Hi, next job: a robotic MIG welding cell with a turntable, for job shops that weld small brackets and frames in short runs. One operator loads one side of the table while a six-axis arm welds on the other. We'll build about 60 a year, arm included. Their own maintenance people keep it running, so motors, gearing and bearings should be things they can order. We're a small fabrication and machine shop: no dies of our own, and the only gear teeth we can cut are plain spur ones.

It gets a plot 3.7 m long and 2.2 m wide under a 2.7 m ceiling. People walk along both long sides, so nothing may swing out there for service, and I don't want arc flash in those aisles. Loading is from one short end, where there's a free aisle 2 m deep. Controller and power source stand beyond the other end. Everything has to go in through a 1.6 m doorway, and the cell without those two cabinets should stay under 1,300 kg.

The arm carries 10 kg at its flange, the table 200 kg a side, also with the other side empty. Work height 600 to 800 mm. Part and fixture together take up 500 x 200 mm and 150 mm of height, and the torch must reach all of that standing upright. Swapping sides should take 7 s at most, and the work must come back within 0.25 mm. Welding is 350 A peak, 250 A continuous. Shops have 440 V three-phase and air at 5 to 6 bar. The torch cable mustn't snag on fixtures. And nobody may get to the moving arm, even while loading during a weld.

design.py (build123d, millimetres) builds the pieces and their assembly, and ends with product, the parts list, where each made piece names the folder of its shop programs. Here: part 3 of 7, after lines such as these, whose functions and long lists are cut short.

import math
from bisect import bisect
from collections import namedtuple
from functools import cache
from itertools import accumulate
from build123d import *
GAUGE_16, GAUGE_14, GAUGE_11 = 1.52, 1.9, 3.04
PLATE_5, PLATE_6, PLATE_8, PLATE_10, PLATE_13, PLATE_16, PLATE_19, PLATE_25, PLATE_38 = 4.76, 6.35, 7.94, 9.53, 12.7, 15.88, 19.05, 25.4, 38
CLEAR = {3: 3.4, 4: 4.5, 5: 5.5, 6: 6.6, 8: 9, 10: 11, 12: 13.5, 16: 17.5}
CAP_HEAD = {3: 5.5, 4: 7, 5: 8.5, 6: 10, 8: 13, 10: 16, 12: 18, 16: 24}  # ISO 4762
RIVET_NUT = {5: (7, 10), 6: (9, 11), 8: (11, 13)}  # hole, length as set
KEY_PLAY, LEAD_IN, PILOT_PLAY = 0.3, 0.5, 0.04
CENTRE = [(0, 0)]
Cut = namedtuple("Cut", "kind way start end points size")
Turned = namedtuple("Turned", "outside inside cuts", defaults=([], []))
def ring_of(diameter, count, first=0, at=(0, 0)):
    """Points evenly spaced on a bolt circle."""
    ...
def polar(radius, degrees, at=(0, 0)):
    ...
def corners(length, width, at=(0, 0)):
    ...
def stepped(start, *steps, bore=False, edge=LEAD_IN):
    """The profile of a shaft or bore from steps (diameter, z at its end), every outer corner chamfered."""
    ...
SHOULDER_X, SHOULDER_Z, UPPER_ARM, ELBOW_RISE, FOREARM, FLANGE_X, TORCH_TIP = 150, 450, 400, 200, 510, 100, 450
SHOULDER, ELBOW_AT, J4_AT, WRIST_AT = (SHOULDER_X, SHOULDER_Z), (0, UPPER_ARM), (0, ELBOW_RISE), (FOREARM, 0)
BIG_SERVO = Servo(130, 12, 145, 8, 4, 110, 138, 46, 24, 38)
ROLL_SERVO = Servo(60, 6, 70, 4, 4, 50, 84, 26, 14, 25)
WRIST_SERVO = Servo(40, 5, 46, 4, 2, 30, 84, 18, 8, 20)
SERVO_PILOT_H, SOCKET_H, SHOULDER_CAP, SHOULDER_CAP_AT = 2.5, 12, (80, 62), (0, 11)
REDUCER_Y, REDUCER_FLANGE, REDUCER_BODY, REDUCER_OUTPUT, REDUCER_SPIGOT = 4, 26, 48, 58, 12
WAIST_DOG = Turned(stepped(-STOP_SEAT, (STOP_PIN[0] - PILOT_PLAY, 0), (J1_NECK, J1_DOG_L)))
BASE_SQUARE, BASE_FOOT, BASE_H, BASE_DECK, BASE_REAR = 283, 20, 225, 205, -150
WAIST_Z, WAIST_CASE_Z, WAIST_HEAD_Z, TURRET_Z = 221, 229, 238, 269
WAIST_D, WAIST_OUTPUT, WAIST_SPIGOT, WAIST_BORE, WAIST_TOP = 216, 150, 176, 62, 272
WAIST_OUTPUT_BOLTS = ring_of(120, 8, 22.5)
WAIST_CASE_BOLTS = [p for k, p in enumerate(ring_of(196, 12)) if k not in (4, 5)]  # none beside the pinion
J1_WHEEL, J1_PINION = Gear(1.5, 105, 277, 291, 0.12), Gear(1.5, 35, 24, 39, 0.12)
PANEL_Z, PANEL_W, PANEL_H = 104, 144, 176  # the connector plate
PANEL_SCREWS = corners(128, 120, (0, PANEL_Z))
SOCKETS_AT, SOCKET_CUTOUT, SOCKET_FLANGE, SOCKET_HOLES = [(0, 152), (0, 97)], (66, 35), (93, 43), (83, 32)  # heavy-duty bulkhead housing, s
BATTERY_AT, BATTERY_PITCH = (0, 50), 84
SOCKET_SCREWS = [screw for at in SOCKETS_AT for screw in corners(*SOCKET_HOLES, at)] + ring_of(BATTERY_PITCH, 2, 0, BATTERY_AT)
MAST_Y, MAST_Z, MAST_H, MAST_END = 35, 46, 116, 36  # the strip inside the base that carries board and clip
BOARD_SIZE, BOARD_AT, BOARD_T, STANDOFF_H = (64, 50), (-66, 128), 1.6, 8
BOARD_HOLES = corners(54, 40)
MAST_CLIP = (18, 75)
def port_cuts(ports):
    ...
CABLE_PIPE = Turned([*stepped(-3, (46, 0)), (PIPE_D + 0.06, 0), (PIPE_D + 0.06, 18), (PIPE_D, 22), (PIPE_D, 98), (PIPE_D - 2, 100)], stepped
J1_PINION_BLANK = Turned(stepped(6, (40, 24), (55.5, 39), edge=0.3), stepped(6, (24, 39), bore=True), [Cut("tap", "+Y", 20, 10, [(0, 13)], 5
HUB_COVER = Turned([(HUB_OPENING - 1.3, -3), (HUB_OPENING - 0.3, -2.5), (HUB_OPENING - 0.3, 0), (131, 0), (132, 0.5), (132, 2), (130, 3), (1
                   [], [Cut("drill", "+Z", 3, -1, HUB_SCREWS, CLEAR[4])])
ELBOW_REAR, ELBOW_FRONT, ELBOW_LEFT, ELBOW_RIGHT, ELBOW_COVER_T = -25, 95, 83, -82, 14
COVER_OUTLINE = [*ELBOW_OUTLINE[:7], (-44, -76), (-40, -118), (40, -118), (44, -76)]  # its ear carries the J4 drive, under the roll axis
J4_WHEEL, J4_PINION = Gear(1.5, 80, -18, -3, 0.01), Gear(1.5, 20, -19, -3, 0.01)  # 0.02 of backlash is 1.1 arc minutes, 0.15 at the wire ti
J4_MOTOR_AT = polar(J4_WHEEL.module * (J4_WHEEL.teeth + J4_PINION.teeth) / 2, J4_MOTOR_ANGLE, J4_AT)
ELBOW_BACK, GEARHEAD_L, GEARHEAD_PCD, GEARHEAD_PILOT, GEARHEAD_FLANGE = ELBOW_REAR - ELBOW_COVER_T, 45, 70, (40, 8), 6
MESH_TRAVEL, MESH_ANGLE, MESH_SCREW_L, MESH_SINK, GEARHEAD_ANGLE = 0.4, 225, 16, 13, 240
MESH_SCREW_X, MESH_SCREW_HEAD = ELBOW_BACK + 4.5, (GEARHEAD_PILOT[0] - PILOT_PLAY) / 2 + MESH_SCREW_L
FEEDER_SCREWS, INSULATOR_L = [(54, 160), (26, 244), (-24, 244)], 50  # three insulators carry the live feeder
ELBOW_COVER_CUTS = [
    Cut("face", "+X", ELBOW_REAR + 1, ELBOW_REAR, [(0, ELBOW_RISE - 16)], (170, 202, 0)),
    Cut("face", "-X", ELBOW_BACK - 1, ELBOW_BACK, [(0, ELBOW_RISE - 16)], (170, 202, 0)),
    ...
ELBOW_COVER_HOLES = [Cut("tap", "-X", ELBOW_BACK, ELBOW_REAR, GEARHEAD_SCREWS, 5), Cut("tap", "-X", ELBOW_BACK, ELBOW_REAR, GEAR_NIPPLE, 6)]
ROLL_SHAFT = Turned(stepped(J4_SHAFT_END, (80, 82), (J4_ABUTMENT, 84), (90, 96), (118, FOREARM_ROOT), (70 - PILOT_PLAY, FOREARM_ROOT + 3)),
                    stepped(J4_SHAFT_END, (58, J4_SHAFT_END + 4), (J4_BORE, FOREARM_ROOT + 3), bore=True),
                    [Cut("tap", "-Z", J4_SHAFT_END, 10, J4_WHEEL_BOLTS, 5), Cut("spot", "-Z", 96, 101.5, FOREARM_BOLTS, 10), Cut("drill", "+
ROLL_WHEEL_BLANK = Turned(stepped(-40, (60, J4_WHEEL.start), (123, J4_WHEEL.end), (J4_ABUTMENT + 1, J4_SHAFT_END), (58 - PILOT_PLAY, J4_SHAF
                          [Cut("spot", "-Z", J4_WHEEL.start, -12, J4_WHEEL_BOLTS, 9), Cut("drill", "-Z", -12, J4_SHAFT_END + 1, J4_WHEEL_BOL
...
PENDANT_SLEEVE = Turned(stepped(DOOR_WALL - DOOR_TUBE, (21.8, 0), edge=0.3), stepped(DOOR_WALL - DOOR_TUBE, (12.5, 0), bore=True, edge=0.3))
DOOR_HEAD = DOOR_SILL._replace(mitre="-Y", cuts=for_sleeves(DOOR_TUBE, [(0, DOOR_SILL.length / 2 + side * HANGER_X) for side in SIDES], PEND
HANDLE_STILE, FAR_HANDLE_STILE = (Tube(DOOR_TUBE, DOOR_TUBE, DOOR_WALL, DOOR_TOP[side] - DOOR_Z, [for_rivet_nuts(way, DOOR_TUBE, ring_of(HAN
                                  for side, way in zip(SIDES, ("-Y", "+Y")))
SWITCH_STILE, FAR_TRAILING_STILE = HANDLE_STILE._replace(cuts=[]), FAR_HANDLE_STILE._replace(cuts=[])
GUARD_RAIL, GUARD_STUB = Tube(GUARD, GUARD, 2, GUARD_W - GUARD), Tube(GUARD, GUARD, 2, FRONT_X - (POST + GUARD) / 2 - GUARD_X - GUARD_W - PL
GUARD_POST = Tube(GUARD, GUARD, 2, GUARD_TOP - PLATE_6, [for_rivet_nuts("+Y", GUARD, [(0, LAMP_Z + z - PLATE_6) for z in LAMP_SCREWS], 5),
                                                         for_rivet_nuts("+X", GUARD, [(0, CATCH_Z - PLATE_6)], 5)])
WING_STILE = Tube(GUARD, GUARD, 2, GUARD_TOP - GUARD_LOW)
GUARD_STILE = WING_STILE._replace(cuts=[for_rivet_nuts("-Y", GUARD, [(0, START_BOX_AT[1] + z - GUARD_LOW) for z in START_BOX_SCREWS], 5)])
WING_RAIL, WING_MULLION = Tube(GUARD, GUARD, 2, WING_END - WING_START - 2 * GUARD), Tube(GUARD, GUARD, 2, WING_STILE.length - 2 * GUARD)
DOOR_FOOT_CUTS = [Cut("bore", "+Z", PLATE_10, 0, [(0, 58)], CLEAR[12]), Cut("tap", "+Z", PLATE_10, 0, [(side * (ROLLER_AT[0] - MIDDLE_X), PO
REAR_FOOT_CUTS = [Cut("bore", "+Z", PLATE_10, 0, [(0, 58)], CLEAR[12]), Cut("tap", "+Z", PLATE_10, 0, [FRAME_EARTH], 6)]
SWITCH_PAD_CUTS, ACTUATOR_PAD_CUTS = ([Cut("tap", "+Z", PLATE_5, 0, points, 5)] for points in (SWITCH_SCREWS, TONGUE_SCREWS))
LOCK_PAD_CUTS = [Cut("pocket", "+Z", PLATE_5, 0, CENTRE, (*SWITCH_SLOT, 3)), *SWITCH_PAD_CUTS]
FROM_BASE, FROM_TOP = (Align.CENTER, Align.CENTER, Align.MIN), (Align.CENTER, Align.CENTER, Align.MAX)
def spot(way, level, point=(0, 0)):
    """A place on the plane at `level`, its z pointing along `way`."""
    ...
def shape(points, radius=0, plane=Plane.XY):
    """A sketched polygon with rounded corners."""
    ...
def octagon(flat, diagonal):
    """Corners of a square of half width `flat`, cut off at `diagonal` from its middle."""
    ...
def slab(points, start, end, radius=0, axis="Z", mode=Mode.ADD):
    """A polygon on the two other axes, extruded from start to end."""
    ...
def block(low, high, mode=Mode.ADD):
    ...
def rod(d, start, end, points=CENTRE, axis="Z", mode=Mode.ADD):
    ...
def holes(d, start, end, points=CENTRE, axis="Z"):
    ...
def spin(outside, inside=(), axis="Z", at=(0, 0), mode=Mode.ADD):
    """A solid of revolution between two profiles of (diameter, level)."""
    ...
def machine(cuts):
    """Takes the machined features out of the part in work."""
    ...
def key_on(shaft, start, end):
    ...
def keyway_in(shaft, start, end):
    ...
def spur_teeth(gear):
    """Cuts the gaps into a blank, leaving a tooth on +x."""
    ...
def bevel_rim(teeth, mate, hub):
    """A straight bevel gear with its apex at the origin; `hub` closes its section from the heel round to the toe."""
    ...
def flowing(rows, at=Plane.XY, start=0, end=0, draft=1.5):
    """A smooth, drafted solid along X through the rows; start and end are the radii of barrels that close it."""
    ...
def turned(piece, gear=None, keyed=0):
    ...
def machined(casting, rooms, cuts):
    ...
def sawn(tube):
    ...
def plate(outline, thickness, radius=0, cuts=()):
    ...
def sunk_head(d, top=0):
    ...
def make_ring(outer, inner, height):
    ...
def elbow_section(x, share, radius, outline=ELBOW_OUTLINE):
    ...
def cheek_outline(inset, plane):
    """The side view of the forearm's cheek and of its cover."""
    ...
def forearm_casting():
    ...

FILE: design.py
@cache
def forearm_rooms():
    with BuildPart() as bay:
        slab(corners(BAY[0] - 8, BAY[1] - 8, BAY_AT), CHEEK_OUTER - 50, BAY_FLOOR - 4, 10, "Y")
        rod(90, CHEEK_OUTER - 50, GEAR_FLOOR - 4, [WRIST_AT], "Y")
        rod(54, GEAR_FLOOR - 5, CHEEK_INNER + 30, [WRIST_AT], "Y")
        block((450, CHEEK_OUTER - 50, -18), (FOREARM, GEAR_FLOOR - 4, 18))
    return flowing(FOREARM_ROOM), bay.part


def make_forearm():
    return machined(forearm_casting(), forearm_rooms(), FOREARM_CUTS + FOREARM_HOLES)


def angle_casting(radius, outer, inner, rear, front):
    """Two round-ended legs at right angles, one about the bend axis and one about the tool's, drafted from z = 0."""
    def plan(z, back):
        return shape([(-60, outer + back), (front - back, outer + back), (front - back, 60), (rear + back, 60), (rear + back, inner - back), (-60, inner - back)], 3, Plane.XY.offset(z))

    with BuildPart() as angle:
        loft([plan(-55, 1.4), plan(0, 0), plan(55, 1.4)], ruled=True)
        slab(corners(300, 2 * radius, (150 - radius, 0)), -70, 70, radius - 0.01, "Y", Mode.INTERSECT)
        slab(corners(300, 2 * radius, (radius - 150, 0)), -70, 100, radius - 0.01, "X", Mode.INTERSECT)
    return angle.part


def wrist_casting():
    return angle_casting(WRIST_R, WRIST_FACE - 3.5, WRIST_INSIDE + 3, WRIST_BACK - 3, WRIST_FRONT + 3.5)


def bevel_cover_casting():
    return angle_casting(WRIST_R - 0.5, WRIST_INSIDE - 3, GEAR_COVER_Y, GEAR_COVER_X, WRIST_BACK + 3)


def wrist_room():
    with BuildPart() as room:
        rod(54, WRIST_BACK - 25, WRIST_FRONT + 25, axis="X")
    return room.part


def make_wrist_housing():
    return machined(wrist_casting(), [wrist_room()], WRIST_CUTS)


# ---------------------------------------------------------------- The arm's other made pieces
def make_cable_pipe():
    return turned(CABLE_PIPE)


def make_waist_dog():
    return turned(WAIST_DOG)


def make_waist_pinion():
    return turned(J1_PINION_BLANK, J1_PINION, BIG_SERVO.shaft)


def make_hub_cover():
    return turned(HUB_COVER)


def make_roll_shaft():
    return turned(ROLL_SHAFT)


def make_roll_wheel():
    return turned(ROLL_WHEEL_BLANK, J4_WHEEL)


def make_preload_ring():
    return turned(PRELOAD_RING)


def make_roll_pinion():
    return turned(ROLL_PINION_BLANK, J4_PINION, 12)


def make_trunnion():
    return turned(TRUNNION)


def make_wheel_spacer():
    return turned(WHEEL_SPACER)


def make_bend_ring():
    return turned(BEND_RING)


def make_spindle_sleeve():
    return turned(SPINDLE_SLEEVE)

def make_bell_mouth():
    """In the wrist's frame; it is flattened where it passes the bevel cover's other leg."""
    rim, nose, seat = SLEEVE_ENDS[0] - 0.8, SLEEVE_ENDS[1] + 4, GEAR_COVER_X
    centre = (rim, BELL_BORE / 2 + BELL_FLARE)
    lip, outside = (rim - BELL_FLARE + BELL_WALL, centre[1]), centre[1] + BELL_WALL
    with BuildPart() as bell:
        with BuildSketch():
            with BuildLine():
                RadiusArc((rim, BELL_BORE / 2), polar(BELL_FLARE, 180, centre), BELL_FLARE)
                RadiusArc(polar(BELL_WALL, 180, lip), (lip[0], outside), BELL_WALL)
                Polyline((lip[0], outside), (seat, outside), (seat, J6_BORE / 2 + 2.5), (rim, J6_BORE / 2 + 2.5), (rim, BELL_NOSE / 2), (nose, BELL_NOSE / 2), (nose, BELL_BORE / 2), (rim, BELL_BORE / 2))
            make_face()
        revolve(axis=Axis.X)
        with BuildSketch(Plane.YZ.offset(seat)):
            for y, z in BELL_SCREWS:
                SlotCenterPoint((0.87 * y, 0.87 * z), (y, z), 12)
        extrude(amount=-BELL_FLANGE)
        holes(CLEAR[4], seat - BELL_FLANGE, seat, BELL_SCREWS, "X")
        block((0, -WRIST_R, -WRIST_R), (nose, GEAR_COVER_Y + 3, WRIST_R), Mode.SUBTRACT)
    return bell.part


def make_cross_shaft():
    return turned(CROSS_SHAFT)


def make_thrust_collar():
    return turned(THRUST_COLLAR)


def make_tool_flange():
    return turned(SPINDLE)


def make_bearing_retainer():
    return turned(RETAINER)


def make_torch_adapter():
    return turned(TORCH_ADAPTER)


def cover_section(outline=COVER_OUTLINE):
    return elbow_section(ELBOW_BACK, 0.96, 24, outline)


def mesh_screw_place():
    return Plane(origin=(MESH_SCREW_X, *polar(MESH_SCREW_HEAD, MESH_ANGLE, J4_MOTOR_AT)), x_dir=(1, 0, 0), z_dir=(0, *polar(1, MESH_ANGLE))).location


def make_elbow_cover():
    with BuildPart() as cover:
        extrude(cover_section(), ELBOW_COVER_T)
        machine(ELBOW_COVER_CUTS + ELBOW_COVER_HOLES)
        with Locations(mesh_screw_place()):
            Cylinder(2.5, MESH_SCREW_L + 1, align=FROM_TOP, mode=Mode.SUBTRACT)
            Cylinder(CLEAR[5] / 2, MESH_SINK, align=FROM_BASE, mode=Mode.SUBTRACT)
    return cover.part


def make_motor_carrier():
    with BuildPart() as carrier:
        block(*CARRIER_BLOCK)
        machine(CARRIER_CUTS)
    return carrier.part


@cache
def cheek_cover_casting():
    with BuildPart() as cover:
        loft([cheek_outline(inset, Plane.XY.offset(z)) for z, inset in ((-2.5, 0.2), COVER_CROWN[0])])
        loft([cheek_outline(inset, Plane.XY.offset(z)) for z, inset in COVER_CROWN])
    return cover.part


def make_cheek_cover():
    return machined(cheek_cover_casting(), [], CHEEK_COVER_CUTS)


def bay_plate(over, thickness, radius, bore):
    """A plate across the forearm's bay, larger than it by `over` all round, with the pinions' holes."""
    return plate(corners(BAY_DEPTH + 2 * over, BAY[1] + 2 * over, BAY_MIDDLE), thickness, radius,
                 [Cut("bore", "+Z", thickness, 0, WRIST_MOTORS_AT, bore), Cut("bore", "+Z", thickness, 0, PINION_PLATE_SCREWS, CLEAR[5])])


def make_pinion_plate():
    return bay_plate(-1, PLATE_5, 2, 23.5)


def make_carrier_gasket():
    return bay_plate(GASKET_SQUEEZE, GASKET_T, 0, PINION_BEARING[1] + 1)


def make_bevel_cover():
    """Two cups at right angles, which close the bevel pair's grease room."""
    return machined(bevel_cover_casting(), [], GEAR_COVER_CUTS + port_cuts(WRIST_PORTS))


def pair(pitch, middles):
    return [(u + side * pitch / 2, v) for u, v in middles for side in (-1, 1)]


CONNECTOR_PLATE_CUTS = [
    Cut("pocket", "+Z", GAUGE_11, 0, SOCKETS_AT, (*SOCKET_CUTOUT, 2)),
    Cut("bore", "+Z", GAUGE_11, 0, [BATTERY_AT], 16),
    Cut("bore", "+Z", GAUGE_11, 0, PANEL_SCREWS, CLEAR[5]),
    Cut("tap", "+Z", GAUGE_11, 0, SOCKET_SCREWS, 4),
]
BOARD_POSTS = [(x + BOARD_AT[0], z + BOARD_AT[1]) for x, z in BOARD_HOLES]
MAST_CUTS = [Cut("tap", "+Z", GAUGE_11, 0, BOARD_POSTS, 3), Cut("drill", "+Z", GAUGE_11, 0, [MAST_CLIP], RIVET_NUT[6][0])]


def make_connector_plate():
    return plate(corners(PANEL_W, PANEL_H, (0, PANEL_Z)), GAUGE_11, 6, CONNECTOR_PLATE_CUTS)


def make_cable_mast():
    return plate([(BASE_REAR, MAST_Z), (MAST_END, MAST_Z), (MAST_END, MAST_Z + 50), (-25, MAST_Z + MAST_H), (BASE_REAR, MAST_Z + MAST_H)], GAUGE_11, 0, MAST_CUTS)


def make_backup_board():
    return plate(corners(*BOARD_SIZE), BOARD_T, 0, [Cut("drill", "+Z", BOARD_T, 0, BOARD_HOLES, 3.2)])


# ---------------------------------------------------------------- The arm's bought units
def servo_screws(servo):
    return ring_of(servo.pcd, servo.screws, 45)


def servo_section(servo, share=1):
    return octagon(share * servo.flange / 2, share * (servo.pcd / 2 - CAP_HEAD[servo.screw] / 2 - 1))


def power_socket(servo):
    """Mouth and direction of a servo's power and brake socket: on its side, or at the back of the smallest."""
    if servo == WRIST_SERVO:
        return (0, 8, -servo.length - servo.cap), (0, 0, -1)
    return (servo.flange / 2 + SOCKET_H, 0, 18 - servo.length), (1, 0, 0)


def encoder_socket(servo):
    if servo == WRIST_SERVO:
        return (0, -8, -servo.length - servo.cap), (0, 0, -1)
    return (0.3 * servo.flange + SOCKET_H, 0, 9 - servo.length - servo.cap), (1, 0, 0)


@cache
def make_servo_stator(servo):
    """Flange face on z = 0, shaft toward +z; the brake is in the rear end bell."""
    with BuildPart() as stator:
        slab(octagon(servo.flange / 2, servo.pcd / 2 + 1.1 * servo.screw), -servo.plate, 0)
        slab(servo_section(servo, 0.96), -0.65 * servo.length, -servo.plate)
        slab(servo_section(servo), -servo.length, -0.65 * servo.length, 2)
        spin(stepped(-1, (servo.pilot - PILOT_PLAY, SERVO_PILOT_H)))
        holes(CLEAR[servo.screw], -servo.plate, 0, servo_screws(servo))
        holes(servo.shaft + 0.1, 5 - servo.length, SERVO_PILOT_H)
        holes(0.5 * servo.flange + 1, -0.6 * servo.length - 0.1, 0.1 - servo.plate - 5)
        if servo != WRIST_SERVO:
            (x, y, z), _ = power_socket(servo)
            rod(20, x - SOCKET_H - 1, x, [(y, z)], "X")
        if servo == BIG_SERVO:
            holes(6, -servo.flange / 2, 10 - servo.flange / 2, [LIFTING_HOLE], "X")
    return stator.part


@cache
def make_servo_rotor(servo):
    with BuildPart() as rotor:
        spin(stepped(6 - servo.length, (servo.shaft, -0.6 * servo.length), (0.5 * servo.flange, -servo.plate - 5), (servo.shaft, servo.reach)))
        key_on(servo.shaft, 8, servo.reach - 2)
    return rotor.part


@cache
def make_servo_encoder(servo):
    top, step = -servo.length - servo.cap, -servo.length - 0.3 * servo.cap
    with BuildPart() as cap:
        loft([shape(servo_section(servo, share), 3, Plane.XY.offset(z)) for share, z in ((1, -servo.length), (0.98, step + 4), (0.88, step))], ruled=True)
        slab(octagon(0.3 * servo.flange + 3, 0.36 * servo.flange + 2), top, step, 3)
        chamfer(cap.edges().group_by(Axis.Z)[0], 1.5)
        if servo != WRIST_SERVO:
            (x, y, z), _ = encoder_socket(servo)
            rod(13, x - SOCKET_H, x, [(y, z)], "X")
    return cap.part


def make_reducer_case(unit):
    with BuildPart() as case:
        spin(stepped(-REDUCER_SPIGOT, (unit.spigot - PILOT_PLAY, 0), (unit.d, REDUCER_FLANGE), (unit.body, REDUCER_BODY)),
             [(unit.output - 7.9, -REDUCER_SPIGOT), (unit.output - 7.9, 3.95), (unit.output + 8.1, 3.95), (unit.output + 8.1, 40.05), (unit.output + 0.1, 40.05), (unit.output + 0.1, REDUCER_BODY)])
        holes(CLEAR[unit.screw], 0, REDUCER_FLANGE, ring_of(unit.pcd, 12))
    return case.part


def make_reducer_output(unit):
    with BuildPart() as output:
        spin(stepped(-10, (unit.output - 8, 4), (unit.output + 8, 40), (unit.output - PILOT_PLAY, REDUCER_OUTPUT)))
        holes(unit.servo.shaft + 12.1, -10, 40.1)
        holes(unit.output_screw, REDUCER_OUTPUT - 16, REDUCER_OUTPUT, ring_of(unit.output_pcd, 8, 22.5))
    return output.part


def make_reducer_input(unit):
    start = 2 - unit.servo.reach
    with BuildPart() as shaft:
        spin(stepped(start, (unit.servo.shaft + 12, 40)))
        holes(unit.servo.shaft, start, -4)
        keyway_in(unit.servo.shaft, start, -4)
    return shaft.part


def make_waist_case():
    with BuildPart() as case:
        spin(stepped(WAIST_CASE_Z, (WAIST_D, TURRET_Z), (WAIST_SPIGOT - PILOT_PLAY, WAIST_TOP)),
             [(WAIST_OUTPUT + 0.1, WAIST_CASE_Z), (WAIST_OUTPUT + 0.1, 235.95), (164.1, 235.95), (164.1, 264.05), (WAIST_OUTPUT + 0.1, 264.05),
              (WAIST_OUTPUT + 0.1, 269), (WAIST_BORE + 0.1, 269), (WAIST_BORE + 0.1, WAIST_TOP)])
        holes(CLEAR[8], WAIST_CASE_Z, TURRET_Z, WAIST_CASE_BOLTS)
        holes(14.5, WAIST_CASE_Z, WAIST_HEAD_Z, WAIST_CASE_BOLTS)
    return case.part


def make_waist_output():
    with BuildPart() as output:
        spin(stepped(WAIST_Z, (WAIST_OUTPUT - PILOT_PLAY, 236), (164, 264), (WAIST_OUTPUT, 268)),
             stepped(WAIST_Z, (WAIST_BORE, WAIST_Z + 7), (50, 249.95), (72.1, 262.05), (WAIST_BORE + 0.1, 268), bore=True))
        holes(10, WAIST_Z, WAIST_Z + 16, WAIST_OUTPUT_BOLTS)
    return output.part


def make_waist_centre_gear():
    with BuildPart() as gear:
        spin(stepped(250, (72, 262), (WAIST_BORE, J1_WHEEL.start), (J1_WHEEL.module * (J1_WHEEL.teeth + 2), J1_WHEEL.end), edge=0.3), [(44, 250), (44, J1_WHEEL.end)])
        spur_teeth(J1_WHEEL)
    return gear.part


def make_gearhead_case():
    """The face of its square output flange on z = 0."""
    with BuildPart() as case:
        spin(stepped(-GEARHEAD_L + 1, (60, 0), (GEARHEAD_PILOT[0] - PILOT_PLAY, GEARHEAD_PILOT[1])))
        slab(octagon(ROLL_SERVO.flange / 2 + 0.5, 39.5), -GEARHEAD_L, 12 - GEARHEAD_L)
        slab(octagon(39.5, ROLL_SERVO.flange / 2 + 0.5), -GEARHEAD_FLANGE, 0)
        holes(ROLL_SERVO.pilot, -GEARHEAD_L, 3 - GEARHEAD_L)
        holes(24.1, 3 - GEARHEAD_L, -15)
        holes(36.1, -15.05, -4.95)
        holes(12.1, -5, GEARHEAD_PILOT[1])
        holes(CLEAR[5], -GEARHEAD_FLANGE, 0, ring_of(GEARHEAD_PCD, 4))
        holes(4, -GEARHEAD_L, 11 - GEARHEAD_L, servo_screws(ROLL_SERVO))
    return case.part


def make_gearhead_output():
    with BuildPart() as output:
        spin(stepped(-15, (36, -5), (12, 35)))
        key_on(12, 10, 33)
    return output.part


def make_gearhead_input():
    with BuildPart() as sun:
        spin(stepped(5 - GEARHEAD_L, (24, -15.2)))
        holes(ROLL_SERVO.shaft, -GEARHEAD_L, ROLL_SERVO.reach - GEARHEAD_L)
        keyway_in(ROLL_SERVO.shaft, -GEARHEAD_L, ROLL_SERVO.reach - GEARHEAD_L)
    return sun.part


def make_hypoid_wheel():
    """Its back on z = 0, its tooth ring toward +z."""
    with BuildPart() as wheel:
        spin([(RING_SHOULDER + 4, 0), (RING_SHOULDER + 4, 1), (90, 1), (90, 8)], [(WRIST_BEARING[0], 0), (WRIST_BEARING[0], 1.5), (TRUNNION_NOSE, 1.5), (TRUNNION_NOSE, 6), (62, 6), (66, 8)])
        holes(CLEAR[4], 0, 6, HYPOID_BOLTS)
        holes(4, 0, 6, HYPOID_PINS)
    return wheel.part


def make_hypoid_pinion():
    """Keyed hub with the seal's land, journal, thread for the lock nut, and teeth."""
    hub, journal, (heel, toe), thread_end = PINION_SEAL[0], PINION_BEARING[0], PINION_TEETH, PINION_NUT_AT + PINION_NUT_H + 1
    with BuildPart() as pinion:
        spin([(hub - 2, PINION_SEAL_AT), (hub, PINION_SEAL_AT + 2), (hub, PINION_SHOULDER), (journal, PINION_SHOULDER), (journal, thread_end), (10, thread_end + 1),
              (10, heel - 1), (10.6, heel), (10.6, toe), (9, toe + 1)])
        holes(WRIST_SERVO.shaft + 0.02, 0, WRIST_SERVO.reach + 0.5)
        keyway_in(WRIST_SERVO.shaft, 0, WRIST_SERVO.reach - 1)
    return pinion.part


def make_cross_bevel():
    (front, back), bore = BEVEL_HUB, CROSS_SHANK - CROSS_PRESS
    with BuildPart() as gear:
        bevel_rim(*BEVEL_TEETH, [(76, 39), (31, 39), (31, back), (bore, back), (bore, front), (31, front), (38, 32), (66, 32)])
        slab(corners(6, 18, (CROSS_FLAT - CROSS_PRESS / 2 + 3, 0)), front, back)
        slab(corners(6, 18, (CROSS_PRESS / 2 - CROSS_FLAT - 3, 0)), front, back)
    return gear.part


def make_spindle_bevel():
    with BuildPart() as gear:
        bevel_rim(*BEVEL_TEETH[::-1], [(56, 47), (56, 73), (55, 74), (50, 74), (50, 50), (J6_BORE + 0.4, 50), (J6_BORE + 0.4, 44), (50.2, 44)])
        holes(CLEAR[3], 44, 50, SPINDLE_SCREWS)
    return gear.part


def make_shoulder_encoder():
    """The shoulder motor's encoder has a compact cap, which leaves the end bell bare."""
    top = -BIG_SERVO.length - BIG_SERVO.cap
    (x, y, z), _ = encoder_socket(BIG_SERVO)
    with BuildPart() as cap:
        slab(corners(*SHOULDER_CAP, SHOULDER_CAP_AT), top, -BIG_SERVO.length, 12)
        fillet(cap.edges().group_by(Axis.Z)[0], 4)
        slab(corners(SHOULDER_CAP[0] - 26, SHOULDER_CAP[1] - 26, SHOULDER_CAP_AT), top, top + 1.5, 4, mode=Mode.SUBTRACT)
        rod(13, x - SOCKET_H, x, [(y, z)], "X")
    return cap.part


def make_torch_mount():
    """The collision holder, with the cable's swivel stub reaching into the hollow flange."""
    with BuildPart() as mount:
        spin(stepped(TORCH_STUB, (26, 108), (J6_BORE - 0.1, TORCH_X), (81, TORCH_X + 8), (64, 148), (65.5, 162), (63, 228), (65.5, 244), (62, 262), edge=1))
        holes(CLEAR[4], TORCH_X, TORCH_X + 8, TORCH_SCREWS)
    return mount.part


def make_torch_neck():
    with BuildPart() as neck:
        spin([(46, 262), (44, 272), (28, 282), (26, 304), (16, 308)])
        with BuildLine(Plane.YZ) as path:
            FilletPolyline((0, 306), (0, NECK_BEND_X), polar(NECK_END, 90 - NECK_ANGLE, (0, NECK_BEND_X)), radius=60)
        with BuildSketch(Plane.XY.offset(306)):
            Circle(8)
        sweep(path=path.line)
    return neck.part


def make_torch_nozzle():
    """Gas nozzle, with the contact tip inside."""
    with BuildPart() as nozzle:
        spin([(22, 0), (24, 2), (24, 10), (22, 11), (22, 40), (17, 56)])
        holes(14, 20, 56)
        rod(6, 20, 55)
    return nozzle.part


def make_feeder_body():
    """In the elbow's frame: the wire drive's case, with its flange, a post for the weld lead, and gas inlet and socket underneath."""
    back, (right, left), (step_y, step_z) = FEEDER_FRONT - FEEDER_FLANGE, FEEDER_SIDES, FEEDER_STEP
    with BuildPart() as feeder:
        slab([(right, FEEDER_TOP), (right, step_z), FEEDER_STEP, (step_y, FEEDER_UNDER), (left, FEEDER_UNDER), *FEEDER_SLOPE], FEEDER_REAR, FEEDER_FRONT, 6.5, "X")
        fillet(feeder.edges().group_by(Axis.X)[0], 5)
        slab(ring_of(2 * FEEDER_BEVEL, 4, 0, (FEEDER_REAR, FEEDER_TOP)), right, left, axis="Y", mode=Mode.SUBTRACT)
        slab(corners(*FEEDER_GEARS[:2], FEEDER_MOTOR_AT), FEEDER_UNDER - FEEDER_GEARS[2], FEEDER_UNDER + 6, 16)
        slab(corners(72, 40, (1, FEEDER_TOP + 10)), back, FEEDER_FRONT, 8, "X")
        slab(ring_of(32, 4, PORT_ANGLE + 45, polar(-16 * math.sqrt(0.5), PORT_ANGLE, FEEDER_PORT[:2])), ELBOW_RISE, FEEDER_PORT[2] + 10, 2)
        rod(30, FEEDER_FRONT, FEEDER_OUTLET[0], [J4_AT], "X")
        rod(14, FEEDER_INLET[0], FEEDER_REAR, [J4_AT], "X")
        for d, (*at, mouth) in ((12, FEEDER_GAS), (20, FEEDER_SOCKET)):
            rod(d, mouth, FEEDER_UNDER, [at])
        holes(CLEAR[6], back, FEEDER_FRONT, FEEDER_SCREWS, "X")
        holes(11.5, FEEDER_REAR, back, FEEDER_SCREWS[:1], "X")
    return feeder.part


def make_feeder_door():
    (low_y, low_z), (high_y, high_z) = FEEDER_SLOPE
    slope = Plane(origin=((FEEDER_FRONT + FEEDER_REAR) / 2 + 5, (low_y + high_y) / 2, (low_z + high_z) / 2), x_dir=(1, 0, 0), z_dir=(0, high_z - low_z, low_y - high_y))
    with BuildPart() as door:
        extrude(shape(corners(FEEDER_FRONT - FEEDER_REAR - 18, math.dist(*FEEDER_SLOPE) - 10), 4, slope), 3)
    return door.part


def make_feeder_motor():
    d, length = FEEDER_MOTOR
    with BuildPart() as motor:
        spin(stepped(FEEDER_UNDER - FEEDER_GEARS[2] - length, (d, FEEDER_UNDER - FEEDER_GEARS[2]), edge=3), at=FEEDER_MOTOR_AT)
    return motor.part


def make_insulator():
    """Its stud and its bush are moulded in, and don't meet."""
    with BuildPart() as insulator:
        slab(ring_of(20, 6), 0, INSULATOR_L)
        rod(6, -7, 0)
        holes(6, INSULATOR_L - 12, INSULATOR_L)
    return insulator.part


def make_base_socket():
    """Size 10 B, with a locking lever across each end."""
    with BuildPart() as socket:
        slab(corners(*SOCKET_FLANGE), 0, 4, 4)
        slab(corners(73, 42), 4, 28, 4)
        slab(corners(104, 20), 16, 22, 3)
        slab(corners(67, 36), 14, 28, 2, mode=Mode.SUBTRACT)
        slab(corners(SOCKET_CUTOUT[0] - 2, SOCKET_CUTOUT[1] - 2), -SOCKET_H, 0, 2)
        holes(CLEAR[4], 0, 4, corners(*SOCKET_HOLES))
    return socket.part


def make_battery_case():
    with BuildPart() as case:
        slab(corners(BATTERY_PITCH + 14, 40), 0, 4, 4)
        slab(corners(68, 36), 4, 56, 6)
        slab(corners(72, 40), 56, 66, 8)
        holes(CLEAR[4], 0, 4, pair(BATTERY_PITCH, CENTRE))
    return case.part


def make_bay_bush():
    return turned(Turned(stepped(-7, (24.6, 0), (28, 2)), [], [Cut("drill", "+Z", 2, -7, BUSH_BORES, 5)]))


def make_gas_union():
    """A hose union along y, with a lug on z = 0."""
    with BuildPart() as union:
        spin(stepped(-UNION_L / 2, (15, -26), (11, -12), (18, 12), (11, 30), (14, UNION_L / 2), edge=1), axis="Y", at=UNION_AT)
        block((-9, -9, 0), (UNION_AT[0], 9, 3))
        holes(4, -UNION_L / 2, UNION_L / 2, [UNION_AT], "Y")
        holes(CLEAR[6], 0, 3)
    return union.part


# ---------------------------------------------------------------- Pedestal and turntable, made pieces
def make_pedestal_foot():
    return plate(corners(PEDESTAL_FOOT, PEDESTAL_FOOT), PLATE_38, 8, PEDESTAL_FOOT_CUTS)


def make_pedestal_top():
    return plate(corners(PEDESTAL_TOP, PEDESTAL_TOP), PLATE_25, 30, PEDESTAL_TOP_CUTS + PEDESTAL_HOLES)


def make_stand_top():
    return plate(corners(STAND_L, STAND_W), PLATE_19, 0, STAND_TOP_CUTS + STAND_TOP_SEATS)


def stand_wall(length, cuts=()):
    return plate(corners(length, STAND_UNDER - PLATE_19, (0, (STAND_UNDER + PLATE_19) / 2)), PLATE_6, 0, cuts)


def make_stand_front():
    return stand_wall(STAND_L, STAND_FRONT_CUTS)


def make_stand_back():
    return stand_wall(STAND_L, STAND_BACK_CUTS)


def make_stand_end():
    return stand_wall(STAND_W - 2 * PLATE_6)


def make_stand_foot():
    return plate(corners(*STAND_FOOT), PLATE_19, 5, [Cut("bore", "+Z", PLATE_19, 0, [(30, 0)], 20)])


def make_hatch():
    return plate(corners(HATCH[0] + 48, HATCH[1] + 48, HATCH_AT), GAUGE_14, 8, [Cut("bore", "+Z", GAUGE_14, 0, HATCH_SCREWS, CLEAR[6])])


def make_stop_block():
    return plate(corners(44, 52, (0, 26)), PLATE_19, 0, STOP_BLOCK_CUTS)


def make_stop_dog():
    return plate(corners(*DOG_SIZE), PLATE_19)


def hub_blank():
    with BuildPart() as hub:
        rod(HUB_D, 0, PLATE_16)
        machine(HUB_CUTS)
    return hub.part


def make_hub_plate():
    return machined(hub_blank(), [], HUB_SEATS)


def band_screws(band):
    return [Rot(0, 0, a) * spot("+X", band.radius, (0, z)) for a, z in band.screws]


def rolled(band, hole=0):
    with BuildPart() as half:
        section = corners(band.thickness, band.height, (band.radius - band.thickness / 2, band.height / 2))
        revolve(shape(section, plane=Plane.XZ.rotated((0, 0, band.gap))), Axis.Z, 180 - 2 * band.gap)
        if hole:
            with Locations(*band_screws(band)):
                Cylinder(hole / 2, 3 * band.thickness, mode=Mode.SUBTRACT)
    return half.part


def make_hoop_half():
    return rolled(HOOP, 8)


def make_rim_half():
    return rolled(RIM, CLEAR[8])


def make_gear_guard():
    return rolled(GEAR_GUARD)


def make_gear_guard_floor():
    """Closes the guard from below, where it overhangs the stand."""
    with BuildPart() as floor:
        rod(2 * GEAR_GUARD.radius, 0, GAUGE_14)
        block((-STAND_L, -STAND_L, 0), (STAND_L, STAND_W / 2, GAUGE_14), Mode.SUBTRACT)
    return floor.part

def make_deck_half():
    """Tread plate: each lug stands on the upper face, and its hollow lies under it."""
    with BuildPart() as deck:
        rod(2 * DECK_R, 0, GAUGE_11)
        block((-TABLE_R, -TABLE_R, 0), (DECK_GAP, TABLE_R, GAUGE_11), Mode.SUBTRACT)
        for side in SIDES:
            slab(corners(2 * SPIGOT_NOTCH, 2 * SPIGOT_NOTCH, (0, side * DIVIDER_Y)), 0, GAUGE_11, mode=Mode.SUBTRACT)
        holes(CLEAR[8], 0, GAUGE_11, DECK_SCREWS)
        holes(PAD_HOLE, 0, GAUGE_11, PADS)
        lug = extrude(shape(corners(LUG[0] + 2 * LUG_H, LUG[1] + 2 * LUG_H)), LUG_H, taper=45, mode=Mode.PRIVATE)
    foot, *crown = lug.faces().sort_by(Axis.Z)
    faces = deck.faces().filter_by(Plane.XY, reverse=True)
    for side in deck.faces().filter_by(Plane.XY):
        places = [Pos(*at, side.center().Z) * Rot(0, 0, angle) for at, angle in LUGS]
        faces += [Face(side.outer_wire(), [*side.inner_wires(), *(place * foot.outer_wire() for place in places)]), *(place * face for place in places for face in crown)]
    return Solid(Shell(faces))


def make_fixture_pad():
    return plate(corners(PAD, PAD), PLATE_13, 3, PAD_CUTS)


def make_divider_sheet():
    return plate(corners(DIVIDER_Y - BAR, DIVIDER_MULLION.length), GAUGE_16)


def make_table_pinion():
    return turned(TABLE_PINION_BLANK, TABLE_PINION, 28)


def make_divider_spigot():
    return turned(DIVIDER_SPIGOT)


def make_pendant_sleeve():
    return turned(PENDANT_SLEEVE)


def make_lock_pin():
    return turned(LOCK_PIN)


def make_lock_guide():
    return turned(LOCK_GUIDE)


def make_lock_bush():
    with BuildPart() as bush:
        spin(LOCK_BUSH.outside, LOCK_BUSH.inside)
        with BuildSketch():
            SlotOverall(*LOCK_SLOT)
        extrude(amount=PLATE_16, both=True, mode=Mode.SUBTRACT)
    return bush.part


def make_slip_ring():
    return turned(SLIP_RING)


def make_brush():
    return turned(BRUSH)


def make_brush_holder():
    return turned(BRUSH_HOLDER)


def make_brush_spring():
    return make_ring(SPRING_D, SPRING_D - 2 * SPRING_WIRE, BRUSH_SHOULDER - BRUSH_SEAT)


# ---------------------------------------------------------------- Sawn and folded pieces
def make_pedestal_column():
    return sawn(PEDESTAL_COLUMN)


def make_rib():
    return sawn(RIB)


def make_divider_post():
    return sawn(DIVIDER_POST)


def make_divider_mullion():
    return sawn(DIVIDER_MULLION)


def make_divider_top_rail():
    return sawn(DIVIDER_TOP_RAIL)


def make_divider_sill():
    return sawn(DIVIDER_SILL)


def make_front_post():
    return sawn(FRONT_POST)


def make_near_door_post():
    return sawn(NEAR_DOOR_POST)


def make_far_door_post():
    return sawn(FAR_DOOR_POST)


def make_rear_post():
    return sawn(REAR_POST)


def make_near_header():
    return sawn(NEAR_HEADER)


def make_far_header():
    return sawn(FAR_HEADER)


def make_cross_tie():
    return sawn(CROSS_TIE)


def make_cross_rail():
    return sawn(CROSS_RAIL)


def make_wall_rail():
    return sawn(WALL_RAIL)


def make_wall_stud():
    return sawn(WALL_STUD)


def make_rear_stud():
    return sawn(REAR_STUD)


def make_tray_leg():
    return sawn(TRAY_LEG)


def make_roof_leg():
    return sawn(ROOF_LEG)


def make_door_sill():
    return sawn(DOOR_SILL)


def make_door_head():
    return sawn(DOOR_HEAD)


def make_handle_stile():
    return sawn(HANDLE_STILE)


def make_switch_stile():
    return sawn(SWITCH_STILE)


def make_far_handle_stile():
    return sawn(FAR_HANDLE_STILE)


def make_far_trailing_stile():
    return sawn(FAR_TRAILING_STILE)


def make_guard_rail():
    return sawn(GUARD_RAIL)


def make_guard_stub():
    return sawn(GUARD_STUB)


def make_guard_post():
    return sawn(GUARD_POST)


def make_guard_stile():
    return sawn(GUARD_STILE)


def make_wing_stile():
    return sawn(WING_STILE)


def make_wing_rail():
    return sawn(WING_RAIL)


def make_wing_mullion():
    return sawn(WING_MULLION)


def folded(strip):
    t, heading, line = strip.thickness, 0, [(0, strip.thickness / 2)]
    for k, leg in enumerate(strip.legs):
        line.append(polar(leg - t / 2 * ((k > 0) + (k < len(strip.turns))), heading, line[-1]))
        heading += 90 * (*strip.turns, 0)[k]
    with BuildPart() as part:
        with BuildLine(Plane.XZ) as path:
            FilletPolyline(*line, radius=1.5 * t)
        sweep(shape(corners(strip.width, t, (strip.width / 2, t / 2)), plane=Plane.YZ), path.line)
        machine(strip.cuts)
    return part.part


def make_pinion_guard():
    return folded(PINION_GUARD)


def make_long_tray():
    return folded(LONG_TRAY)


def make_short_tray():
    return folded(SHORT_TRAY)


def make_cross_tray():
    return folded(CROSS_TRAY)


def make_roof():
    return folded(ROOF)


def make_track_bracket():
    return folded(TRACK_BRACKET)


def make_skirt():
    return folded(SKIRT)


def make_far_track_bracket():
    return folded(FAR_TRACK_BRACKET)


def make_track_spacer():
    return turned(TRACK_SPACER)


def make_door_hanger():
    return folded(DOOR_HANGER)


# ---------------------------------------------------------------- Flat pieces of the enclosure
def anchored(outline, thickness, anchors):
    return plate(outline, thickness, 5, [Cut("bore", "+Z", thickness, 0, anchors, CLEAR[12])])


def make_front_foot():
    return anchored(corners(310, 110), PLATE_10, corners(250, 64))


def make_door_foot():
    return plate(corners(100, 230, (0, -33)), PLATE_10, 8, DOOR_FOOT_CUTS)


def make_rear_foot():
    return plate(corners(130, 150, (0, 5)), PLATE_10, 5, REAR_FOOT_CUTS)


def make_guard_foot():
    return anchored(corners(120, 70), PLATE_6, pair(84, CENTRE))


def gusset(width, height):
    return plate([(0, 0), (width, 0), (width, 8), (8, height), (0, height)], PLATE_6)


def make_foot_gusset():
    return gusset(118, 290)


def make_head_gusset():
    return gusset(56, 56)


def make_side_wall():
    return plate(corners(WALL_RAIL.length, WALL_H), GAUGE_16)


def make_rear_wall():
    return plate(corners(CROSS_LENGTH / 2, WALL_H), GAUGE_16)


def make_track_strap():
    return plate(corners(TRACK_BRACKET.width, DOOR_Y - POST_Y + 26), PLATE_6, 4, [Cut("bore", "+Z", PLATE_6, 0, STRAP_SCREWS, CLEAR[8])])


def door_skin(side):
    window = (0, WINDOW_Z - (DOOR_Z + DOOR_TOP[side]) / 2)
    return plate(corners(DOOR_W - 2 * DOOR_TUBE, DOOR_TOP[side] - DOOR_Z - 2 * DOOR_TUBE), GAUGE_16, 0, [
        Cut("pocket", "+Z", GAUGE_16, 0, [window], (*WINDOW, 4)), Cut("bore", "+Z", GAUGE_16, 0, [(x, y + window[1]) for x, y in WINDOW_SCREWS], CLEAR[4])])


def make_door_skin():
    return door_skin(NEAR)


def make_far_door_skin():
    return door_skin(FAR)


def make_lap_strip():
    return plate(corners(*LAP_STRIP), GAUGE_14, 5)


def make_roller_foot():
    return plate(corners(*ROLLER_FOOT), PLATE_10, 8, ROLLER_FOOT_CUTS)


def make_lock_pad():
    """It stands out from the foot of a front post, and holds the switch in the door's way."""
    width = DOOR_Y - POST_FACE + SWITCH[0] / 2
    return plate(corners(width, SWITCH[1], ((width - SWITCH[0]) / 2, 0)), PLATE_5, 3, LOCK_PAD_CUTS)


WINDOW_FRAME_CUTS = [Cut("pocket", "+Z", PLATE_13, 0, CENTRE, (*WINDOW, 2)), Cut("tap", "-Z", 0, 8.8, WINDOW_SCREWS, 4)]


def make_window_frame():
    return plate(corners(*WINDOW_FRAME), PLATE_13, 2, WINDOW_FRAME_CUTS)


def make_rail_cleat():
    return plate(corners(*CLEAT, (CLEAT[0] / 2, 0)), PLATE_6, 0, [Cut("bore", "+Z", PLATE_6, 0, [(y, 0) for y in CLEAT_SCREWS], CLEAR[8])])


def make_door_guide():
    return plate(corners(*DOOR_GUIDE), PLATE_10, 4)


def make_striker():
    return plate(corners(38, 192), GAUGE_11, 3)


def make_guard_tab():
    return plate(corners(GUARD + 8, TAB_PITCH + 28), PLATE_6, 3, [Cut("bore", "+Z", PLATE_6, 0, ring_of(TAB_PITCH, 2, 90), CLEAR[8])])


def make_gate_stop():
    return plate(GATE_STOP, PLATE_10)


def make_gap_strip():
    return plate(corners(FAR_SETBACK - GUARD - 6, WING_STILE.length), GAUGE_11)


def make_switch_pad():
    return plate(corners(SWITCH_PAD_W, SWITCH[1], ((SWITCH[0] - SWITCH_PAD_W) / 2, 0)), PLATE_5, 3, SWITCH_PAD_CUTS)


def make_actuator_pad():
    return plate(corners(TONGUE_BASE[0] + 4, TONGUE_BASE[1] + 8), PLATE_5, 3, ACTUATOR_PAD_CUTS)


def make_stop_pad():
    return plate(corners(STOP_PAD, STOP_PAD), PLATE_5, 3, STOP_PAD_CUTS)


def make_skirt_lug():
    return plate(corners(*SKIRT_LUG), PLATE_5, 3, SKIRT_LUG_CUTS)


def make_scanner_bracket():
    """Slotted from above for the scanner's lead."""
    half, header = SCANNER / 2, POST / 2 - POST_Y - SCANNER_AT[0]
    foot = [(header, z - SCANNER_AT[1]) for z in (CELL_H - 7, HEADER_Z + 7)]
    slot = [(10, half), (10, -10), (-10, -10), (-10, half)]
    return plate([*foot, (half, -half), (half, half), *slot, (-half, half)], PLATE_5, 0, SCANNER_BRACKET_CUTS)


# ---------------------------------------------------------------- Bought units of turntable and enclosure
def make_mesh(width, height):
    """Flattened expanded steel, sheared to size, the diamonds' long way along x."""
    long, short = MESH_DIAMOND
    share = 1 - MESH_STRAND * math.hypot(long, short) / (long * short)
    a, b = share * long / 2, share * short / 2
    columns, rows = int((width - 4) / long), int((height - 4) / short) - 1
    openings = []
    for i in range(-columns, columns + 1):
        for j in range(-rows + (i + rows) % 2, rows + 1, 2):
            x, y = i * long / 2, j * short / 2
            openings.append(Wire.make_polygon([p for p in ((x + a, y), (x, y - b), (x - a, y), (x, y + b)) if abs(p[0]) <= columns * long / 2]))
    with BuildPart() as mesh:
        extrude(Face(Wire.make_polygon(corners(width, height)), openings), MESH_T, dir=(0, 0, 1), clean=False)
    return mesh.part


def make_slewing_inner():
    """A grease way leads from its underside to the balls."""
    with BuildPart() as race:
        spin([(RACE_PILOT - 1, -RACE_SEAT), (RACE_PILOT, 0.5 - RACE_SEAT), (RACE_PILOT, 20), (414, 28), (RACE_PILOT, 36), (RACE_PILOT, 46)], [(RACE_BORE, -RACE_SEAT), (RACE_BORE, 46)])
        holes(CLEAR[12], -RACE_SEAT, 46, INNER_RACE_BOLTS)
        holes(20, 33, 46, INNER_RACE_BOLTS)
        holes(6, -RACE_SEAT, 32, [RACE_NIPPLE])
        holes(4, RACE_NIPPLE[1], 210, [(RACE_NIPPLE[0], 28)], "Y")
    return race.part


def make_slewing_outer():
    tip, bore, low, high = RING_GEAR.module * (RING_GEAR.teeth + 2), RACE_PILOT + 0.1, RING_GEAR.start, RING_GEAR.end
    with BuildPart() as race:
        spin([(tip, low), (tip, high)], [(bore, low), (bore, 20), (414.1, 28), (bore, 36), (bore, high - 0.5), (bore + 1, high)])
        spur_teeth(RING_GEAR)
        holes(12, high - 24, high, OUTER_RACE_BOLTS)
    return race.part


def make_gearmotor_case():
    """Output flange on z = 0; the brake motor lies along x, with its encoder at the end."""
    with BuildPart() as case:
        spin(stepped(-46, (100, -1), (GEARMOTOR_SPIGOT, 5)))
        slab(corners(142, 142), -GEARMOTOR_FLANGE, 0, 16)
        slab(corners(140, 182, (0, -19)), -150, -45, 20)
        spin(stepped(69, (120, 85), (156, 300), (150, 400), (58, 440), edge=4), axis="X", at=WORM_AT)
        rod(13, TABLE_ENCODER_SOCKET[2], WORM_AT[1], [TABLE_ENCODER_SOCKET[:2]])
        slab(corners(90, 90, GEARMOTOR_SOCKET[:2]), GEARMOTOR_SOCKET[2] + SOCKET_H, -150, 8)
        rod(26, GEARMOTOR_SOCKET[2], -200, [GEARMOTOR_SOCKET[:2]])
        holes(CLEAR[10], -GEARMOTOR_FLANGE, 0, ring_of(GEARMOTOR_PCD, 4, 45))
        holes(28.1, -140, 5)
        holes(102, -110.1, -83.9)
        holes(25.1, -50, 380, [WORM_AT], "X")
        holes(78, 119.9, 260.1, [WORM_AT], "X")
    return case.part


def make_gearmotor_output():
    with BuildPart() as output:
        spin(stepped(-139, (28, -110), (100, -84), (28, PLATE_19 + 50)))
        key_on(28, PLATE_19 + 11, PLATE_19 + 48)
    return output.part


def make_gearmotor_rotor():
    with BuildPart() as rotor:
        spin(stepped(-49, (25, 120), (76, 260), (25, 379)), axis="X", at=WORM_AT)
    return rotor.part


def make_cylinder_body():
    with BuildPart() as body:
        slab(corners(47, 47), -CYLINDER_L, 0, 4)
        rod(12, CYLINDER_PORT_Y, -22, CYLINDER_PORTS, "Y")
        holes(32, -22 - LOCK_STROKE, -12)
        holes(12.1, -12, 0)
        holes(CLEAR[5], -CYLINDER_L, 0, corners(CYLINDER_PITCH, CYLINDER_PITCH))
    return body.part


def make_cylinder_rod():
    return turned(Turned(stepped(-22, (31.9, -12), (12, PLATE_19 + 4), (8, PLATE_19 + 16))))


def make_buffer():
    return turned(Turned([(8, -10), (8, 0), (30, 0), (30, BUFFER_L - 3), (25, BUFFER_L)]))


def make_station_sensor():
    return turned(Turned(stepped(SENSOR_END, (12, -33), (18, SENSOR_TOP))))


def make_grommet(hole, wall):
    """It is pushed in from one side, over its barb."""
    return turned(Turned([(hole - 1, -2), (1.08 * hole, 0), (hole, 0), (hole, wall), *stepped(wall, (hole + 5, wall + 2))], stepped(-2, (hole - 5, wall + 2), bore=True)))


def make_service_box():
    """Its back on z = 0; sockets below and on both sides."""
    width, height, depth = SERVICE_BOX
    with BuildPart() as box:
        slab(corners(width - 6, height - 6), 0, depth - 12, 5)
        slab(corners(width, height), depth - 12, depth, 6)
        slab(corners(width - 16, height + 40), 0, 2, 4)
        for x, d in BOX_UNDER_SOCKETS:
            rod(d, -height / 2 - SOCKET_H, 0, [(x, BOX_SOCKET_Z)], "Y")
        rod(14, 0, width / 2 + SOCKET_H, BOX_RIGHT_SOCKETS, "X")
        rod(14, -width / 2 - SOCKET_H, 0, [BOX_LEFT_SOCKET], "X")
        slab(corners(width - 10, height - 10), 2, depth - 2, 4, mode=Mode.SUBTRACT)
        holes(CLEAR[6], 0, 2, [(x - SERVICE_BOX_AT[0], z - SERVICE_BOX_AT[1]) for x, z in SERVICE_BOX_SCREWS])
    return box.part


def make_valve():
    with BuildPart() as valve:
        slab(corners(60, 70), 0, 30, 3)
        slab(corners(30, 44, (0, 56)), 2, 30, 3)
        rod(12, VALVE_PORT_Y, -34, VALVE_PORTS, "Y")
        holes(CLEAR[4], 0, 30, ring_of(VALVE_PITCH, 2, 90))
    return valve.part


def make_track(side, start):
    """Roll-formed box track along x, its top on z = 0, open underneath."""
    with BuildPart() as track:
        slab(corners(TRACK_W, TRACK_H, (0, -TRACK_H / 2)), start, TRACK_TO, 4, "X")
        slab(corners(TRACK_W - 2 * TRACK_T, TRACK_H - 2 * TRACK_T, (0, -TRACK_H / 2)), start, TRACK_TO, 1.5, "X", Mode.SUBTRACT)
        block((start, -8, -TRACK_H), (TRACK_TO, 8, -TRACK_H / 2), Mode.SUBTRACT)
        holes(RIVET_NUT[8][0], -TRACK_T, 0, [(x, 0) for x in STRAPS_X[side]])
        holes(CLEAR[8], -TRACK_T, 0, [(x, 0) for x in TRACK_STOPS_X[side]])
        if side == NEAR:
            holes(6, -TRACK_W, 0, [(x, -TRACK_H / 2) for x in BRACKETS_X], "Y")
    return track.part


def make_trolley():
    """Four wheels standing on z = 0, and the M12 pendant bolt."""
    axles = pair(TROLLEY_L / 2, [(0, WHEEL_D / 2)])
    with BuildPart() as trolley:
        slab(corners(TROLLEY_L, 38, (0, WHEEL_D / 2 - 2)), -6, 6, 3, "Y")
        rod(12, -PENDANT_L, 14)
        rod(15.6, -6, 14)
        rod(12, -18, 18, axles, "Y")
        for side in SIDES:
            rod(WHEEL_D, side * 10, side * 21, axles, "Y")
    return trolley.part


def make_track_stop():
    """Its rubber buffer points along x."""
    with BuildPart() as stop:
        slab(corners(TRACK_STOP_L - 12, 41, (-6, 0)), -55, 0, 2)
        spin([(28, TRACK_STOP_L / 2 - 12), (22, TRACK_STOP_L / 2)], axis="X", at=(0, -36))
        holes(8, -14, 0)
    return stop.part


def make_guide_roller():
    return turned(Turned(stepped(-9.5, (10, 0), (22, 24), (ROLLER_D, 52), edge=1)))


def make_door_handle():
    half = HANDLE_PITCH / 2
    with BuildPart() as handle:
        slab(corners(2 * half + 26, 112), -12, 12, 24, "X")
        slab(corners(2 * half - 22, 76), -12, 12, 12, "X", Mode.SUBTRACT)
        fillet(handle.edges().filter_by(Axis.X, reverse=True), 4)
        split(bisect_by=Plane.XY)
        holes(CLEAR[6], 0, 60, ring_of(HANDLE_PITCH, 2, 90))
        holes(11, 8, 60, ring_of(HANDLE_PITCH, 2, 90))
    return handle.part


def make_window_pane():
    return plate(corners(WINDOW_FRAME[0] - 4, WINDOW_FRAME[1] - 4), PANE_T, 2, [Cut("drill", "+Z", PANE_T, 0, WINDOW_SCREWS, CLEAR[4])])


def make_door_switch():
    """The tongue enters along z, with 3 of play all round; the bolt inside isn't drawn."""
    with BuildPart() as switch:
        slab(corners(*SWITCH), 0, SWITCH_T, 4)
        rod(12, -SWITCH[0] / 2 - SWITCH_SOCKET, 0, [(0, SWITCH_T / 2)], "X")
        slab(corners(*SWITCH_SLOT), 0, SWITCH_T, 1, mode=Mode.SUBTRACT)
        holes(CLEAR[5], 0, SWITCH_T, SWITCH_SCREWS)
        holes(10.5, SWITCH_SEAT, SWITCH_T, SWITCH_SCREWS)
    return switch.part


def tongue_blade(plane, length):
    """A blade along the plane's x, with a chamfered nose and a window for the bolt."""
    half = TONGUE[1] / 2
    extrude(shape([(0, -half), (length - 4, -half), (length, 4 - half), (length, half - 4), (length - 4, half), (0, half)], plane=plane), TONGUE[0] / 2, both=True)
    extrude(shape(corners(8, 12, (length - 9, 0)), 1, plane), TONGUE[0] / 2, both=True, mode=Mode.SUBTRACT)


def make_switch_actuator():
    with BuildPart() as tongue:
        slab(corners(*TONGUE_BASE[:2]), 0, ACTUATOR_T, 3)
        tongue_blade(Plane.ZY, FAR_SETBACK - GUARD - 2 * PLATE_5 - SWITCH_T + TONGUE_IN)
        holes(CLEAR[5], 0, ACTUATOR_T, TONGUE_SCREWS)
        for at in TONGUE_SCREWS:
            spin(sunk_head(5, ACTUATOR_T), at=at, mode=Mode.SUBTRACT)
    return tongue.part


def make_scanner():
    with BuildPart() as scanner:
        slab(corners(SCANNER, SCANNER), 0, 55, 6)
        spin([(62, 55), (72, 88), (72, 93), (68, 95)])
        holes(5, 0, 9, SCANNER_SCREWS)
    return scanner.part


def make_remote_stop():
    """Its back on z = 0, and a gland below."""
    side, depth = REMOTE_STOP
    with BuildPart() as box:
        slab(corners(side, side), 0, depth, 6)
        fillet(box.edges().group_by(Axis.Z)[-1], 2)
        rod(20, -side / 2 - SOCKET_H, 0, [(0, depth / 3)], "Y")
        holes(CLEAR[4], 0, depth, REMOTE_STOP_SCREWS)
        holes(8.5, REMOTE_STOP_SEAT, depth, REMOTE_STOP_SCREWS)
    return box.part


def make_tray_tie():
    """Round the tray, along x."""
    with BuildPart() as tie:
        slab(corners(TRAY_W + 3, TRAY_H + 3), -4, 4, 2, "X")
        slab(corners(10, 7, (30, TRAY_H / 2 + 3.5)), -6, 6, axis="X")
        slab(corners(TRAY_W, TRAY_H), -6, 6, axis="X", mode=Mode.SUBTRACT)
    return tie.part


def make_gate_catch():
    return turned(Turned(stepped(-10, (5, 0), (20, FAR_SETBACK - GUARD))))


def make_tie_mount():
    with BuildPart() as mount:
        slab(corners(36, 30), 0, 2, 2)
        slab(corners(14, 14), 2, 6, 1)
        block((-8, -3, 2), (8, 3, 4), Mode.SUBTRACT)
    return mount.part


def make_door_hook():
    with BuildPart() as hook:
        with BuildLine(Plane.YZ) as path:
            FilletPolyline((0, 0), (0, 22), (-22, 48), (-22, 78), (-2, 86), radius=10)
        with BuildSketch():
            Circle(3)
        sweep(path=path.line)
        rod(22, 0, 2)
    return hook.part


def make_chain():
    """Hanging from a screw at the origin."""
    pitch = 22
    with BuildPart() as chain:
        with BuildSketch(*(Plane(origin=(0, -8 - k * pitch, 7), x_dir=(0, 1, 0), z_dir=(k % 2, 0, 1 - k % 2)) for k in range(CHAIN_LINKS))):
            SlotOverall(pitch + 6.6, 13.4)
            SlotOverall(pitch - 0.4, 6.4, mode=Mode.SUBTRACT)
        extrude(amount=1.6, both=True)
        rod(13, 0, 9)
        holes(CLEAR[6], 0, 9)
    return chain.part


def make_hinge_half(upper):
    """A weld-on pin hinge; its halves meet on z = 0."""
    way = 1 if upper else -1
    with BuildPart() as half:
        rod(16, 0, 50 * way)
        slab([(0, 0), (16, 0), (16, way * HINGE_GAP / 2), (0, way * HINGE_GAP / 2)], *sorted((way, 50 * way)))
        if upper:
            holes(9.1, 0, 32)
        else:
            rod(9, 0, 30)
    return half.part


def make_work_light():
    """Its back on z = 0."""
    with BuildPart() as lamp:
        slab(corners(LAMP, LAMP, (0, LAMP / 2)), 0, LAMP_H, 4, "Y")
        holes(CLEAR[5], 0, LAMP, [(0, y) for y in LAMP_SCREWS])
        holes(10, 6, LAMP, [(0, y) for y in LAMP_SCREWS])
    return lamp.part

def make_station_box():
    width, height, depth = STATION
    with BuildPart() as box:
        slab(corners(width, height), 0, depth, 6)
        rod(36, height / 2 - 1, height / 2 + 22, [STATION_HUB], "Y")
        slab(ring_of(30, 6, 0, STATION_PLUG), height / 2 - 1, height / 2 + 8, axis="Y")
        spin(stepped(height / 2, (22, height / 2 + 24), edge=2), axis="Y", at=STATION_PLUG)
        slab(corners(width - 4, height - 4), 2, depth, 4, mode=Mode.SUBTRACT)
        for x, y in LID_SCREWS:
            slab(corners(19, 19, (x, y)), depth - 10, depth, 2)
        holes(26, height / 2 - 3, height / 2 + 22, [STATION_HUB], "Y")
        holes(6, depth - 10, depth, LID_SCREWS)
        holes(CLEAR[6], 0, 2, STATION_SCREWS)
    return box.part


def make_station_lid():
    with BuildPart() as lid:
        slab(corners(STATION[0] + 8, STATION[1] + 8), 0, STATION_LID_T, 7)
        fillet(lid.edges().group_by(Axis.Z)[-1], 3)
        holes(30.5, 0, STATION_LID_T, [(0, k * BUTTON_PITCH) for k in (-1, 0, 1)])  # NEMA 30.5 mm operator holes
        holes(CLEAR[6], 0, STATION_LID_T, LID_SCREWS)
    return lid.part


def make_legend_plate(side, rise):
    return plate(corners(side, side, (0, rise)), 1, 2, [Cut("bore", "+Z", 1, 0, CENTRE, 30.5)])


def make_operator_body():
    """Contact blocks and threaded neck; the lid's back is z = 0."""
    with BuildPart() as body:
        slab(corners(40, 44), -42, 0, 3)
        rod(30, 0, 18)
    return body.part


def make_operator_ring():
    return turned(Turned([(48, 0), (48, 6), (42, 12)], [(30, 0), (30, 12)]))


def make_button_head(d):
    return turned(Turned([(24, 0), (24, 6), (d, 7), (d, 13), (0.8 * d, 17), (0.4 * d, 19)]))


def make_selector_knob():
    with BuildPart() as knob:
        spin([(24, 0), (24, 3), (29, 4), (28, 11)])
        slab(corners(27, 9), 11, 24, 3)
    return knob.part
